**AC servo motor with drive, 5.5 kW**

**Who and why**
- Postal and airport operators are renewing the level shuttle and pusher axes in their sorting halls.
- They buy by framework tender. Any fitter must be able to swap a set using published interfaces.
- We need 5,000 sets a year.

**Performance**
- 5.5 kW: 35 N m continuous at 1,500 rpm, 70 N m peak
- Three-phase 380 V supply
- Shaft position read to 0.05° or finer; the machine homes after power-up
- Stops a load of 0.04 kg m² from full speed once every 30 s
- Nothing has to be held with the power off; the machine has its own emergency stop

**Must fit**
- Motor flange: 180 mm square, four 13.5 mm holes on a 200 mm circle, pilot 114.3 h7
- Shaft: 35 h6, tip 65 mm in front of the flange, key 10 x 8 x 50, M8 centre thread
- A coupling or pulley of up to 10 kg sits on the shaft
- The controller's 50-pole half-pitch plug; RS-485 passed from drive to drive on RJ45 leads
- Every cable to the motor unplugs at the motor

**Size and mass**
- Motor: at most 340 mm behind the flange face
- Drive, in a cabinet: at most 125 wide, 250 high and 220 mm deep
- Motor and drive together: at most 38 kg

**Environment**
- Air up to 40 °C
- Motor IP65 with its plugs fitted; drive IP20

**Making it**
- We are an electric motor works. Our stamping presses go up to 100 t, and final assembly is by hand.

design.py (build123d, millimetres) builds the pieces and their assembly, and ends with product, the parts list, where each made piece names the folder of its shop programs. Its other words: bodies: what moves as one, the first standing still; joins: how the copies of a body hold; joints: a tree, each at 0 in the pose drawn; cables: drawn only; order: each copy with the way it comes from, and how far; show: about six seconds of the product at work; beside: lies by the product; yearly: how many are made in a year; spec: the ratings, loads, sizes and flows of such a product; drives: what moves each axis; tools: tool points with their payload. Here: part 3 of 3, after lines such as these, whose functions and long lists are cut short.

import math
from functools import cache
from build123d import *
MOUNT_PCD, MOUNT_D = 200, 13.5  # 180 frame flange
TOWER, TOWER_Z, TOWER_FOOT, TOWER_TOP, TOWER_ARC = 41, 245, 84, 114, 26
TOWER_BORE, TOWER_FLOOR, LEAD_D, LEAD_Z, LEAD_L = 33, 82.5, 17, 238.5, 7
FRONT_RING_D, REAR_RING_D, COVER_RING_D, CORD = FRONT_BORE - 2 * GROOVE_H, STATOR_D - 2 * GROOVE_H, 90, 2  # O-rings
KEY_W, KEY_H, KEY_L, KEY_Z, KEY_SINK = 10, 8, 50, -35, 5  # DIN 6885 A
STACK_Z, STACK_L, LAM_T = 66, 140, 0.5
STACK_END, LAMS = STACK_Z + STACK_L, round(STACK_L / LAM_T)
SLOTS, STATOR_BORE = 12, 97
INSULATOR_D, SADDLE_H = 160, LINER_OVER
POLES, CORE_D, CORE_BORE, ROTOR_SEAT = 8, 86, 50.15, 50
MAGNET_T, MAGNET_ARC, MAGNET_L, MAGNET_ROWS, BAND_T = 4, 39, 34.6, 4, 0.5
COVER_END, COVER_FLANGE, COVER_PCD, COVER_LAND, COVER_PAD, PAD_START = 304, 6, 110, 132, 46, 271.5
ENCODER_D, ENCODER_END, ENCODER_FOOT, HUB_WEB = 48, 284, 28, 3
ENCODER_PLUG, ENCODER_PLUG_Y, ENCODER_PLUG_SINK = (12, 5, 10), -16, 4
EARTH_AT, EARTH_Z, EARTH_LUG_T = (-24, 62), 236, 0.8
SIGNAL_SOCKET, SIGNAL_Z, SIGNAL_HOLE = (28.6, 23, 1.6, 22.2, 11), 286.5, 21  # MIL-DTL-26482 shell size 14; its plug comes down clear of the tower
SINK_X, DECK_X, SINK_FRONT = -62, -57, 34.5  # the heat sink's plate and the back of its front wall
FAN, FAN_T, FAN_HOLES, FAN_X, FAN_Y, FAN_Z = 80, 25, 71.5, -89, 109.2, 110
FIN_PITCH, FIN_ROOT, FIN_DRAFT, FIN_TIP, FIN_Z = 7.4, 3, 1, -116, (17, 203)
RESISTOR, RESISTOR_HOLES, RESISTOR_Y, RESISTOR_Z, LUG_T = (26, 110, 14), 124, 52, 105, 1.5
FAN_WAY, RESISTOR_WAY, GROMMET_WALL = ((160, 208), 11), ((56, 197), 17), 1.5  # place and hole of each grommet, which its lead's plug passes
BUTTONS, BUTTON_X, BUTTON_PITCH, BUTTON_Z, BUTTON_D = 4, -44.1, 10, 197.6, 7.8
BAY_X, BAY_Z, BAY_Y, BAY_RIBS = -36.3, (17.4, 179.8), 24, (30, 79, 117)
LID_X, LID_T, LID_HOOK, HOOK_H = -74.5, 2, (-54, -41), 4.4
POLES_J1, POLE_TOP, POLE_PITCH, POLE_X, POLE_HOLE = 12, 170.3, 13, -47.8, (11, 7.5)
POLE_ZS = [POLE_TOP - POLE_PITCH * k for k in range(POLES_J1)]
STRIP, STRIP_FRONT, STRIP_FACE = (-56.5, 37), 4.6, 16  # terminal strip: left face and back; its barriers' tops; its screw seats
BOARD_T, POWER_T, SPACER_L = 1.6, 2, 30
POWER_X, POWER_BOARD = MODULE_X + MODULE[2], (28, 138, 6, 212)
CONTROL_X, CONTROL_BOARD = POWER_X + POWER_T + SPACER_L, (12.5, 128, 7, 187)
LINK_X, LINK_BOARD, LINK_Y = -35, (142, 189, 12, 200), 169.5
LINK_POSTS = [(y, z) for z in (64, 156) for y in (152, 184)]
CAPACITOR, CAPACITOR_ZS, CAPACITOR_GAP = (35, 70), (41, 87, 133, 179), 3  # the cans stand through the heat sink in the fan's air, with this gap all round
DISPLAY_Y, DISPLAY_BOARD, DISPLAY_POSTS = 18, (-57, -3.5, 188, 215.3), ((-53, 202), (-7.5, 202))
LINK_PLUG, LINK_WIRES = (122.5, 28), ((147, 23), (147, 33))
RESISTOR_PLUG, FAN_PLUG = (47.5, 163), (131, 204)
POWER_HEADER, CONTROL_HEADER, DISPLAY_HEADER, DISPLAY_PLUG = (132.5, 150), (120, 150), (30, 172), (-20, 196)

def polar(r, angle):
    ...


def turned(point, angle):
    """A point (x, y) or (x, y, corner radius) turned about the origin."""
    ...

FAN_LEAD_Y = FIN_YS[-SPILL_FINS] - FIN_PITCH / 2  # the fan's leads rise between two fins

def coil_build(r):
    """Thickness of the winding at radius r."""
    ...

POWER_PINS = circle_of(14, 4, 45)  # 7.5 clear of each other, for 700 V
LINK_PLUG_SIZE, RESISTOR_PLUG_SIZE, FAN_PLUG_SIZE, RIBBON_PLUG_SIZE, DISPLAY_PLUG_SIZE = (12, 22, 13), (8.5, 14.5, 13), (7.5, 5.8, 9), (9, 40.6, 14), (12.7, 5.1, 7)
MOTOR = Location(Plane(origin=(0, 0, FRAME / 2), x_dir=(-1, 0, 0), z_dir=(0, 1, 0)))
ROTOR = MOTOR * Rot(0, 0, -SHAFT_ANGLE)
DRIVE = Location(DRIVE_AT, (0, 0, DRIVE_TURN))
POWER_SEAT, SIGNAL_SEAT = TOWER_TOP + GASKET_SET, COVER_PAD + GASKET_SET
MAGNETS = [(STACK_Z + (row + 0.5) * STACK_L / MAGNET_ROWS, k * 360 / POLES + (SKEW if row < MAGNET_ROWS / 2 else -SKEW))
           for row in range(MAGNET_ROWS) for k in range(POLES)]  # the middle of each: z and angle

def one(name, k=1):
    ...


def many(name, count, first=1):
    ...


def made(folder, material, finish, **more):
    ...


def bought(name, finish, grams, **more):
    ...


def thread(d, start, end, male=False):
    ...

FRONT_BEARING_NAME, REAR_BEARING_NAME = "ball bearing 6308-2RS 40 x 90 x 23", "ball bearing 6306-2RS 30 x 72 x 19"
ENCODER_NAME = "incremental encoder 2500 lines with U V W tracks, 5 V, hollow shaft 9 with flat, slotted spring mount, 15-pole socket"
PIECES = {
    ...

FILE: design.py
    "Arrow button": made("button", "silicone", "#e4e4e8 rubber"),
    "Set button": made("button", "silicone", "#c0221e rubber"),
    "Power board": made("power_board", "FR4", "#1d6b3a plastic"),
    "Capacitor board": made("capacitor_board", "FR4", "#1d6b3a plastic"),
    "Control board": made("control_board", "FR4", "#1d6b3a plastic"),
    "Display board": made("display_board", "FR4", "#1d6b3a plastic"),
    "Coil": bought("enamelled copper wire 2 x 1.12 mm, grade 2, class F, 33 turns", "copper", 200, material="copper"),
    "Magnet": bought("NdFeB arc magnet N38SH 94 x 86 x 34.6, 39 degrees", "nickel", 31),
    "Magnet band": bought("resin-filled glass banding tape 0.25, two layers", "#d9cf9a plastic", 38, material="fabric"),  # cured hard once it is wound
    "Front inner ring": bought(FRONT_BEARING_NAME, "steel", 170),
    "Front outer ring": bought(FRONT_BEARING_NAME, "steel", 465),
    "Rear inner ring": bought(REAR_BEARING_NAME, "steel", 90),
    "Rear outer ring": bought(REAR_BEARING_NAME, "steel", 255),
    "Circlip": bought("circlip DIN 471 40 x 1.75", "blackened steel", 6, material="spring steel", flexible=True),
    "Wave washer": bought("wave spring washer 71 x 62 x 0.6, 4 waves, 4 high", "blackened steel", 4.5, material="spring steel", flexible=True),
    "Shaft seal": bought("rotary shaft seal DIN 3760 AS 38 x 58 x 8 NBR", "black rubber", 16, material="rubber NBR"),
    "Front O-ring": {"bought": f"ORING {FRONT_RING_D:g}x{CORD}", "material": "rubber NBR"},
    "Rear O-ring": {"bought": f"ORING {REAR_RING_D:g}x{CORD}", "material": "rubber NBR"},
    "Cover O-ring": {"bought": f"ORING {COVER_RING_D}x{CORD}", "material": "rubber NBR"},
    "Shaft key": bought("parallel key DIN 6885 A 10 x 8 x 50", "steel", 30, material="steel C45"),
    "Encoder body": bought(ENCODER_NAME, "black plastic", 70),
    "Encoder hub": bought(ENCODER_NAME, "brass", 22),
    "Encoder plug": bought("keyed crimp plug, 15 poles in two rows, 1.25 mm pitch, 1 A", "white plastic", 0.6),
    "Power receptacle": bought("sealed circular receptacle, flange 40, 4 pins, 1000 V DC 23 A", "#2c2e2a paint", 55),
    "Encoder receptacle": bought("sealed circular receptacle MS3112E 14-15P, 15 pins, 7.5 A", "#2c2e2a paint", 16),
    "Power gasket": bought("receptacle gasket, flange 40, 1.5 thick", "black rubber", 1.3, material="rubber NBR"),
    "Encoder gasket": bought("receptacle gasket, shell size 14, 1.5 thick", "black rubber", 0.8, material="rubber NBR"),
    "Earth lug": bought("ring terminal M4, 2.5 mm2", "tin", 1.2, material="copper"),
    "Lead sleeve": bought("silicone sleeve 15 x 17.4 x 10", "white rubber", 0.7, material="silicone"),
    "Fan": bought("fan 80 x 80 x 25, 24 V 5 W, 4700 rpm, 31 L/s free, 100 Pa shut", "black plastic", 95),
    "Braking resistor": bought("aluminium-clad braking resistor 50 ohm 100 W with thermal fuse", "aluminium", 110),
    "Grommet": bought("cable grommet 8 x 11 x 5", "black rubber", 0.7, material="rubber"),
    "Resistor grommet": bought("cable grommet 14 x 17 x 5", "black rubber", 1.1, material="silicone"),
    "Power module": bought("IGBT module 1200 V 50 A with rectifier, chopper and thermistor", "#e9e6dc plastic", 180),  # it lies on a film of thermal paste
    "Auxiliary supply": bought("potted switching supply RAC15-24SK/480, 85 to 528 V AC or 120 to 750 V DC in, 24 V 15 W, fused", "black plastic", 92),
    "Terminal strip": bought("barrier terminal strip, 12 poles, 13 mm pitch, 1000 V DC 50 A", "black plastic", 150),
    "Link capacitor": bought("snap-in electrolytic capacitor 1000 uF 400 V 105 C, 35 x 70, 4 mm pins, ripple 8 A at 60 C", "#202028 plastic", 95),
    "Twin RJ45": bought("shielded RJ45 jack, 1 x 2 ports", "nickel", 9, inside="black plastic"),
    "Control socket": bought("half-pitch ribbon socket, 50 poles, right angle", "nickel", 18, inside="black plastic"),
    "Encoder socket": bought("half-pitch ribbon socket, 20 poles, right angle", "nickel", 11, inside="black plastic"),
    "LED display": bought("five-digit 7-segment LED display, red, common cathode", "#4c4a4e plastic", 2.5),
    "Key switch": bought("tact switch 6 x 6 x 5, 12 V 50 mA", "black plastic", 0.3),
    # Each header is one piece with its plug, which goes in once the boards are screwed down
    "Link plug": bought("keyed power header with plug, 2 poles, 10 mm pitch, 1000 V DC 50 A", "black plastic", 10),
    "Resistor plug": bought("keyed header with plug, 2 poles, 10 mm pitch, 1000 V DC 12 A", "white plastic", 2),
    "Fan plug": bought("keyed header with plug, 2 poles, 2.5 mm pitch, 3 A", "white plastic", 0.5),
    "Ribbon plug": bought("keyed box header with IDC plug, 2 x 13, 2.54 mm pitch", "black plastic", 6),
    "Display plug": bought("keyed box header with IDC plug, 2 x 5, 1.27 mm pitch", "black plastic", 0.8),
    "Spacer": bought("hexagon spacer M3 x 30, male-female", "brass", 5.5, material="brass C360",
                     threads=[thread(3, [0, 0, 0], [0, 0, -8], True), thread(3, [0, 0, SPACER_L], [0, 0, SPACER_L - 8])]),
    "Earth washer": {"bought": "ISO7089 M4", "finish": "nickel"},
    "Lock washer": {"bought": "DIN137 M4", "finish": "nickel"},
    # The motor's screws, but for the earth screw, go in with thread locker
    "Shield screw": {"bought": "ISO4762 M6x25", "finish": "blackened steel"},
    "Retainer screw": {"bought": "ISO4762 M4x12", "finish": "blackened steel"},
    "Module screw": {"bought": "ISO4762 M5x12", "finish": "zinc steel"},
    "Cover screw": {"bought": "ISO4762 M4x14", "finish": "blackened steel"},
    "Hub screw": {"bought": "ISO4762 M4x12", "finish": "blackened steel"},
    "Wing screw": {"bought": "ISO7045 M3x6", "finish": "zinc steel"},
    "Earth screw": {"bought": "ISO7045 M4x8", "finish": "nickel"},
    "Resistor screw": {"bought": "ISO7045 M4x8", "finish": "zinc steel"},
    "Fan screw": {"bought": "ISO7045 M4x35", "finish": "zinc steel"},
    "Board screw": {"bought": "ISO7045 M3x8", "finish": "zinc steel"},
    "Power receptacle screw": {"bought": "ISO7045 M3x12", "finish": "blackened steel"},
    "Encoder receptacle screw": {"bought": "ISO7045 M3x8", "finish": "blackened steel"},
    "Terminal cover screw": {"bought": "TAPPING 2.9x9.5", "finish": "nickel"},
    "Display screw": {"bought": "TAPPING 2.2x6.5", "finish": "zinc steel"},
}

ROTOR_COPIES = ["Shaft-1", *many("Balance ring", 2), *many("Rotor lamination", LAMS), *many("Magnet", POLES * MAGNET_ROWS), "Magnet band-1",
                "Front inner ring-1", "Circlip-1", "Rear inner ring-1", "Shaft key-1", "Shaft sleeve-1", "Encoder hub-1", "Hub screw-1"]
BUTTON_COPIES = ["Mode button-1", *many("Arrow button", 2), "Set button-1"]
ON_POWER_BOARD = ["Auxiliary supply-1", "Link plug-1", "Resistor plug-1", "Fan plug-1", "Ribbon plug-1"]
ON_CONTROL_BOARD = ["Twin RJ45-1", "Control socket-1", "Encoder socket-1", "Ribbon plug-2", "Display plug-1"]
ON_DISPLAY_BOARD = ["LED display-1", *many("Key switch", BUTTONS)]
JOINS = [
    # Both stacks are of bonding-varnish strip, baked into one block.
    *[[one(name, k), one(name, k + 1), "glue"] for name in ("Stator lamination", "Rotor lamination") for k in range(1, LAMS)],
    *[[one("Stator lamination", k), "Housing-1", join] for k, join in ((1, "press"), (LAMS // 2, "glue"), (LAMS, "press"))],
    # The impregnating resin bonds insulators, liners, wedges and coils all over
    ["End insulator-1", "Stator lamination-1", "glue"], ["End insulator-2", one("Stator lamination", LAMS), "glue"],
    *[[one("Coil", k), other, "glue"] for k in range(1, SLOTS + 1) for other in ("End insulator-2", one("Slot liner", k))],
    *[[one("Slot wedge", k), one("Slot liner", k), "glue"] for k in range(1, SLOTS + 1)],
    # Rings and bearings go on warm.
    *[[copy, "Shaft-1", "press"] for copy in ("Balance ring-1", "Balance ring-2", "Front inner ring-1", "Rear inner ring-1", "Shaft key-1", "Shaft sleeve-1")],
    # The core is glued along its whole bore, each magnet over its whole back, and the band to all magnets
    *[[one("Magnet", row * POLES + k + 1), one("Rotor lamination", int((row + 0.5) * LAMS / MAGNET_ROWS) + 1), "glue"] for row in range(MAGNET_ROWS) for k in range(POLES)],
    ["Rotor lamination-1", "Shaft-1", "glue"], ["Magnet band-1", "Magnet-1", "glue"], ["Circlip-1", "Shaft-1", "snap"],
    ["Shaft seal-1", "Front shield-1", "press"], ["Lead sleeve-1", "Rear shield-1", "press"], ["Connector cap-1", "Power receptacle-1", "press"],
    ["Encoder plug-1", "Encoder body-1", "press"],
    ["Warning label-1", "Housing-1", "glue"], ["Motor label-1", "Housing-1", "glue"], ["Drive label-1", "Shell-1", "glue"], ["Discharge label-1", "Terminal cover-1", "glue"],
    ["Fin cover-1", "Chassis-1", "snap"], ["Shell-1", "Chassis-1", "snap"], ["Front cover-1", "Shell-1", "snap"],
    ["Display panel-1", "Front cover-1", "glue"], ["Display window-1", "Front cover-1", "glue"],
    *[[copy, "Power board-1", "solder"] for copy in ("Power module-1", "Terminal strip-1", *ON_POWER_BOARD)],
    *[[copy, "Capacitor board-1", join] for copy in many("Link capacitor", len(CAPACITOR_ZS)) for join in ("solder", "glue")],
    *[[copy, "Control board-1", "solder"] for copy in ON_CONTROL_BOARD],
    *[[copy, "Display board-1", "solder"] for copy in (*ON_DISPLAY_BOARD, "Display plug-2")],
]


def point(frame, p):
    return [round(v, 2) for v in (frame * Pos(*p)).position]


def way(frame, v):
    return [round(c, 4) for c in ((frame * Pos(*v)).position - frame.position).normalized()]


AHEAD, BEHIND, ABOVE = [0, -1, 0], [0, 1, 0], [0, 0, 1]
RIGHT, LEFT, FRONT, BACK = (way(DRIVE, v) for v in ((1, 0, 0), (-1, 0, 0), (0, -1, 0), (0, 1, 0)))


def put(copies, side=None, travel=30, **more):
    return {"put": [copies] if isinstance(copies, str) else copies, **({"from": side, "travel": travel} if side else {}), **more}


ORDER = [
    {"group": "stator", "steps": [
        put("Stator lamination-1"), *[put(copy, BEHIND, 5) for copy in many("Stator lamination", LAMS - 1, 2)],
        put(many("Slot liner", SLOTS), BEHIND, STACK_L + 10), put("End insulator-1", AHEAD), put("End insulator-2", BEHIND),
        put(many("Coil", SLOTS), in_place="wound"), put(many("Slot wedge", SLOTS), BEHIND, STACK_L + 30)]},
    {"group": "rotor", "steps": [
        put("Shaft-1"), put("Balance ring-1", BEHIND, 220), *[put(copy, BEHIND, 215) for copy in many("Rotor lamination", LAMS)],
        *[put(one("Magnet", k), way(ROTOR, (*polar(1, angle), 0)), 20) for k, (_, angle) in enumerate(MAGNETS, 1)], put("Balance ring-2", BEHIND, 75),
        put("Magnet band-1", in_place="wound"), put("Bearing retainer-1", AHEAD, 115),
        put(["Front inner ring-1", "Front outer ring-1"], AHEAD, 110), put("Circlip-1", AHEAD, 85), put(["Rear inner ring-1", "Rear outer ring-1"], BEHIND, 55),
        {"group": "front shield", "steps": [put("Front shield-1"), put("Front O-ring-1", BEHIND)]},
        put("@front shield", AHEAD, 110), put(many("Retainer screw", 4), BEHIND, 25)]},
    {"group": "rear shield", "steps": [put("Rear shield-1"), put("Rear O-ring-1", AHEAD), put("Wave washer-1", AHEAD, 35), put("Lead sleeve-1", ABOVE, 45),
                                       put("Earth lug-1", AHEAD), put("Lock washer-1", AHEAD), put("Earth screw-1", AHEAD)]},
    put("Housing-1"), put("@stator", BEHIND, 185),
    put("@rotor", AHEAD, 270), put(many("Shield screw", 8), AHEAD, 40), put("Shaft seal-1", AHEAD, 80),
    put("@rear shield", BEHIND, 60), put(many("Shield screw", 8, 9), BEHIND, 40),
    # The flat clocks the encoder. With direct current in the winding its body is then trimmed to the edge of track U, and the wing screws are tightened.
    put(["Encoder hub-1", "Encoder body-1"], BEHIND), put("Hub screw-1", BEHIND), put(many("Wing screw", 2), BEHIND, 40),
    # The receptacle comes with its lead, whose plug passes the cover's hole and goes into the encoder before the cover is shut.
    {"group": "encoder cover", "steps": [put("Encoder cover-1"), put("Encoder gasket-1", ABOVE), put("Encoder receptacle-1", ABOVE), put(many("Encoder receptacle screw", 4), ABOVE)]},
    put("Cover O-ring-1", BEHIND, 40), put("Encoder plug-1", BEHIND, 15), put("@encoder cover", BEHIND, 50), put(many("Cover screw", 4), BEHIND, 55),
    put("Power gasket-1", ABOVE), put("Power receptacle-1", ABOVE), put(many("Power receptacle screw", 4), ABOVE), put("Connector cap-1", ABOVE),
    put("Shaft key-1", way(ROTOR, (0, 1, 0)), 20), put("Shaft sleeve-1", AHEAD, 70), put("Warning label-1", ABOVE, 10), put("Motor label-1", [1, 0, 0], 10),
    {"group": "drive", "steps": [
        put("Chassis-1"), put(["Grommet-1", "Resistor grommet-1"], RIGHT), put("Braking resistor-1", LEFT, 60), put(many("Resistor screw", 2), LEFT, 60),
        put("Fan-1", LEFT), put(many("Fan screw", 4), LEFT, 50), put("Fin cover-1", LEFT, 70),
        {"group": "power board", "steps": [put("Power board-1"), put(["Power module-1", "Terminal strip-1"], LEFT), put(ON_POWER_BOARD, RIGHT)]},
        {"group": "capacitor board", "steps": [put("Capacitor board-1"), put(many("Link capacitor", len(CAPACITOR_ZS)), LEFT)]},
        {"group": "control board", "steps": [put("Control board-1"), *[put(copy, LEFT) for copy in ON_CONTROL_BOARD]]},
        {"group": "display board", "steps": [put("Display board-1"), put(ON_DISPLAY_BOARD, FRONT), put("Display plug-2", BACK)]},
        {"group": "front", "steps": [put("Front cover-1"), put("Display panel-1", FRONT), put("Display window-1", FRONT), put(BUTTON_COPIES, BACK, 40),
                                     put("@display board", BACK, 40), put(many("Display screw", 2), BACK)]},
        put("@power board", RIGHT, 70), put(many("Module screw", 2), RIGHT, 70), put(many("Spacer", 4), RIGHT, 50),
        put("@capacitor board", RIGHT, 110), put(many("Board screw", len(LINK_POSTS)), RIGHT, 60),
        put("@control board", RIGHT), put(many("Board screw", 4, len(LINK_POSTS) + 1), RIGHT),
        put("Shell-1", RIGHT, 70), put("@front", FRONT, 50),
        put("Terminal cover-1", FRONT, path=[[0, 0, HOOK_H], [20 * c for c in FRONT]], turn={"at": point(DRIVE, (0, 0, BAY_Z[0])), "axis": RIGHT, "angle": 5}),
        put("Terminal cover screw-1", FRONT), put(many("Earth washer", 2), FRONT), put(many("Lock washer", 2, 2), FRONT), put(many("Earth screw", 2, 2), FRONT),
        put("Drive label-1", RIGHT, 10), put("Discharge label-1", FRONT, 10)]},
    put("@drive", ABOVE, 240),
]


def cable(d, colour, frame, *stations):
    return {"d": d, "finish": f"{colour} rubber", "through": [["frame", point(frame, p), way(frame, v)] for p, v in stations]}


def coil_end(k, r, side=0):
    return (*turned((r, side), k * 360 / SLOTS), STACK_END + SADDLE_H + coil_build(r))


def coil_link(first, last, r, colour):
    """A sleeved jumper behind the winding, from one coil to another."""
    a, b = first * 360 / SLOTS, last * 360 / SLOTS
    arc = [a + 12 + (b - a - 24) * k / 3 for k in range(4)] if last - first > 1 else [(a + b) / 2]
    return cable(2, colour, MOTOR, (coil_end(first, r, 2), (*polar(0.6, a + 90), 1)), *[((*polar(r, t), STACK_END + 17), (*polar(1, t + 90), 0)) for t in arc],
                 (coil_end(last, r, -2), (*polar(0.6, b + 90), -1)))


def tower_lead(start, heading, pin, colour):
    """From inside the rear shield up through the tower to a solder cup; its 60 mm of slack for soldering is left out"""
    cup, hole = (pin[0], POWER_SEAT - 13, TOWER_Z + pin[1]), (0.43 * pin[0], TOWER_FLOOR - 4.5, LEAD_Z - 1.5 + 0.43 * pin[1])
    rise = tuple(b - a for a, b in zip(hole, cup))
    return cable(3, colour, MOTOR, (start, heading), (hole, rise), (cup, rise))

def terminal_link(upper, lower, y, reach):
    top, bottom = POLE_ZS[upper - 1], POLE_ZS[lower - 1]
    bend = reach + (top - bottom) / 2
    return cable(2, "red", DRIVE, ((POLE_X - 4, STRIP_FACE - 1.2, top), (-1, 0, 0)), ((STRIP[0] - 2, STRIP_FACE - 1.2, top), (-1, 0, 0)), ((bend, y, top), (-1, 0, 0)),
                 ((reach, y, (top + bottom) / 2), (0, 0, -1)), ((bend, y, bottom), (1, 0, 0)), ((STRIP[0] - 2, STRIP_FACE - 1.2, bottom), (1, 0, 0)),
                 ((POLE_X - 4, STRIP_FACE - 1.2, bottom), (1, 0, 0)))


def through_grommet(place, dy, dz):
    return [((x, place[0] + dy, place[1] + dz), (1, 0, 0)) for x in (SINK_X - 2, DECK_X + 2)]


PHASES = ((2, 55, "red"), (3, 60, "yellow"), (4, 65, "blue"))  # first coil, radius of the jumpers
POWER_TOP = POWER_X + POWER_T
# Rails. Mains 3 x 380 V, 14 A: strip poles 3 to 5, three 20 A fuses, three varistors, the module's rectifier; two red links feed poles 1 and 2.
#   Link 540 V, 11 A: rectifier, precharge thermistor and 22 A relay, which the controller closes once the link is charged, two 2.5 mm2 wires to the capacitor board
#     (1000 uF, 7.5 A of ripple a can, a 100 kohm 3 W resistor across each); poles 6 (P) and 9 (N). A current sensor in each rail of the inverter trips its gates at 78 A.
#   24 V 0.58 A: the auxiliary supply, fed through diodes by poles 1 and 2 (two 1 A fuses) and by the link, whichever is higher. It feeds the fan, 0.21 A,
#     a 5 V 1 A regulator for control board, display and encoder, and an isolated 15 V 0.4 A converter for gate drivers and relay.
# Motor, 12 A rated and 24 A peak: 50 A inverter, strip poles 10 to 12, the set's power cable, receptacle pins 2 to 4, three 2.5 mm2 leads, four coils a phase, star point.
#   Earth: the chassis screws, the same cable, pin 1, a lead to the rear shield. There is no brake.
# Encoder, 5 V 0.15 A: 20-pole socket, the set's encoder cable, 15-pin receptacle, its lead.
# Braking resistor, 14 A in pulses at 700 V: P, two leads, pole 7 (D), link, pole 8 (C), chopper. Fan: two leads, through a grommet of their own, to the power board.
# Stop: the machine's button releases the safety relay that comes in the box. Through the 50-pole socket it orders the drive to brake at once; 0.5 s later it opens
#   the mains contactor and the enable input on the same socket, which blocks the inverter's six gates. The chopper works on.
CABLES = [
    *[coil_link(first + 3 * k, first + 3 * k + 3, r, colour) for first, r, colour in PHASES for k in range(3)],
    *[coil_link(k, k + 1, 52.5, "white") for k in (11, 12)],
    tower_lead(coil_end(2, 61), (-0.8, 0.1, 1), POWER_PINS[3], "red"), tower_lead(coil_end(3, 64), (0, 0, 1), POWER_PINS[0], "yellow"),
    tower_lead(coil_end(4, 58, -3), (0.4, 0.3, 1), POWER_PINS[2], "blue"), tower_lead((EARTH_AT[0] + 14, EARTH_AT[1], EARTH_Z - 2.3), (1, 0.6, 0.2), POWER_PINS[1], "green"),
    cable(4, "black", MOTOR, ((ENCODER_PLUG[0] / 2, ENCODER_PLUG_Y, ENCODER_END + 3.5), (1, 0, 0)), ((28, 5, ENCODER_END + 6), (0, 1, 0.2)), ((4, 26, COVER_END - 7), (-1, 0, 0)),
          ((-26, 3, COVER_END - 7), (0, -1, 0)), ((-12, -10, ENCODER_END + 10), (1, 0, -0.1)), ((2, 6, ENCODER_END + 6), (0, 1, -0.1)), ((0, SIGNAL_SEAT - 13, SIGNAL_Z + 1), (0, 1, 0))),
    terminal_link(1, 3, 13.5, -82), terminal_link(2, 4, 18, -78), terminal_link(7, 8, STRIP_FACE - 1.2, -65),
    *[cable(3.4, colour, DRIVE, ((LINK_X + BOARD_T, y, z), (1, 0, 0)), ((POWER_TOP + LINK_PLUG_SIZE[2], y, z), (1, 0, 0)), ((CONTROL_X - 5.5, (y + LINK_PLUG[0]) / 2, z), (0, -1, 0)),
            ((POWER_TOP + LINK_PLUG_SIZE[2], LINK_PLUG[0], z), (-1, 0, 0))) for (y, z), colour in zip(LINK_WIRES, ("black", "red"))],
    *[cable(2.2, "white", DRIVE, ((SINK_X - 10, y, RESISTOR_Z + RESISTOR[1] / 2), (0, 0, 1)), ((SINK_X - 11, y, RESISTOR_WAY[0][1] - 10), (0, 0, 1)),
            *through_grommet(RESISTOR_WAY[0], d, 0), ((POWER_X - 8, y, POWER_BOARD[3] - 6), (0, 0, 1)), ((POWER_X + 1, y, POWER_BOARD[3] + 2.7), (1, 0, 0)),
            ((POWER_TOP + 17, y, POWER_BOARD[3] - 14), (0.2, 0, -1)), ((POWER_TOP + 22, y - 3, RESISTOR_PLUG[1] + 12 - 2 * d), (0, -0.3, -1)),
            ((POWER_TOP + RESISTOR_PLUG_SIZE[2], RESISTOR_PLUG[0], RESISTOR_PLUG[1] - 3.1 * d), (-1, 0, 0))) for d in (-1.6, 1.6) for y in [RESISTOR_WAY[0][0] + d]],
    *[cable(1.3, colour, DRIVE, ((FAN_X - 8, FAN_LEAD_Y + d, FAN_Z + FAN / 2), (0, 0, 1)), ((FAN_X - 4, FAN_LEAD_Y + d, FIN_Z[1] - 3), (0.1, 0, 1)),
            ((FAN_X, FAN_LEAD_Y + FIN_PITCH, FIN_Z[1] + 6 - d), (0.3, 1, 0)), ((FAN_X + 12, FAN_WAY[0][0] - 5, FAN_WAY[0][1] - d), (1, 0.8, 0)), *through_grommet(FAN_WAY[0], 0, -d),
            ((-26, 150, FAN_WAY[0][1] - d), (0.7, -1, 0)), ((-20, FAN_PLUG[0] + 7, FAN_PLUG[1] + 1 - d), (0, -1, -0.2)), ((POWER_TOP + FAN_PLUG_SIZE[2], FAN_PLUG[0] - d, FAN_PLUG[1]), (-1, 0, 0)))
      for d, colour in ((0.8, "red"), (-0.8, "black"))],
    cable(1, "grey", DRIVE, ((POWER_TOP + 11, POWER_HEADER[0] + 3.7, POWER_HEADER[1]), (0, 1, 0)), ((POWER_TOP + 15, POWER_HEADER[0] + 9, POWER_HEADER[1]), (1, 0, 0)),
          ((CONTROL_X - 11, POWER_HEADER[0] + 4, POWER_HEADER[1]), (0, -1, 0)), ((CONTROL_X - 11, CONTROL_HEADER[0] + 3.7, CONTROL_HEADER[1]), (0, -1, 0))),
    # The display's lead has a loop of slack, so that it is plugged in with the front cover held 80 mm off.
    cable(0.8, "grey", DRIVE, ((DISPLAY_PLUG[0], DISPLAY_Y + BOARD_T + DISPLAY_PLUG_SIZE[2], DISPLAY_PLUG[1]), (0, 1, 0)), ((-18, 39, 186), (0, 0, -1)), ((-16, 40, 140), (0, 0, -1)),
          ((-14.5, 35.5, 135), (0, -1, 0)), ((CONTROL_X - 6, DISPLAY_HEADER[0] + 1, 141), (0, 0, 1)), ((CONTROL_X - 6, DISPLAY_HEADER[0], DISPLAY_HEADER[1] - 1.8), (0, 0, 1))),
]

product = {
    "name": "AC servo motor with drive",
    "yearly": 5000,
    "pieces": PIECES,
    "bodies": {"frame": ["Housing-1"], "rotor": ROTOR_COPIES},
    "joins": JOINS,
    "joints": [{"name": "shaft", "type": "hinge", "on": "frame", "moves": "rotor", "at": point(MOTOR, (0, 0, 0)), "axis": BEHIND}],
    "drives": [{"joint": "shaft", "by": ["Coil-1", "Magnet-1"], "rated": 35, "peak": 70, "speed": 9000, "brake": False}],
    "tools": [{"on": "Shaft-1", "at": point(MOTOR, (0, 0, KEY_Z)), "payload_kg": 10}],
    "cables": CABLES,
    "order": ORDER,
    "show": [{"move": {"shaft": 90}, "seconds": 0.8}, {"move": {"shaft": 180}, "seconds": 0.8}, {"move": {"shaft": 1080}, "seconds": 2.4, "steady": True}, {"move": {"shaft": 0}, "seconds": 2}],
    "beside": ["Chassis-1"],  # the drive is a unit of its own; at work both are bolted to the machine
    # All pieces drawn, the drive's included, come to 30.6 kg; the grams are a ceiling, with room for leads, resin and small board parts. IP20 is the drive's; the motor is IP65
    "spec": {"grams": 34500, "volts": 380, "watts": 5500, "ip": 20, "mates": [["Front shield-1", f"PCD {MOUNT_PCD}"]], "loads": [{"joint": "shaft", "newton_metres": 70}]},
}
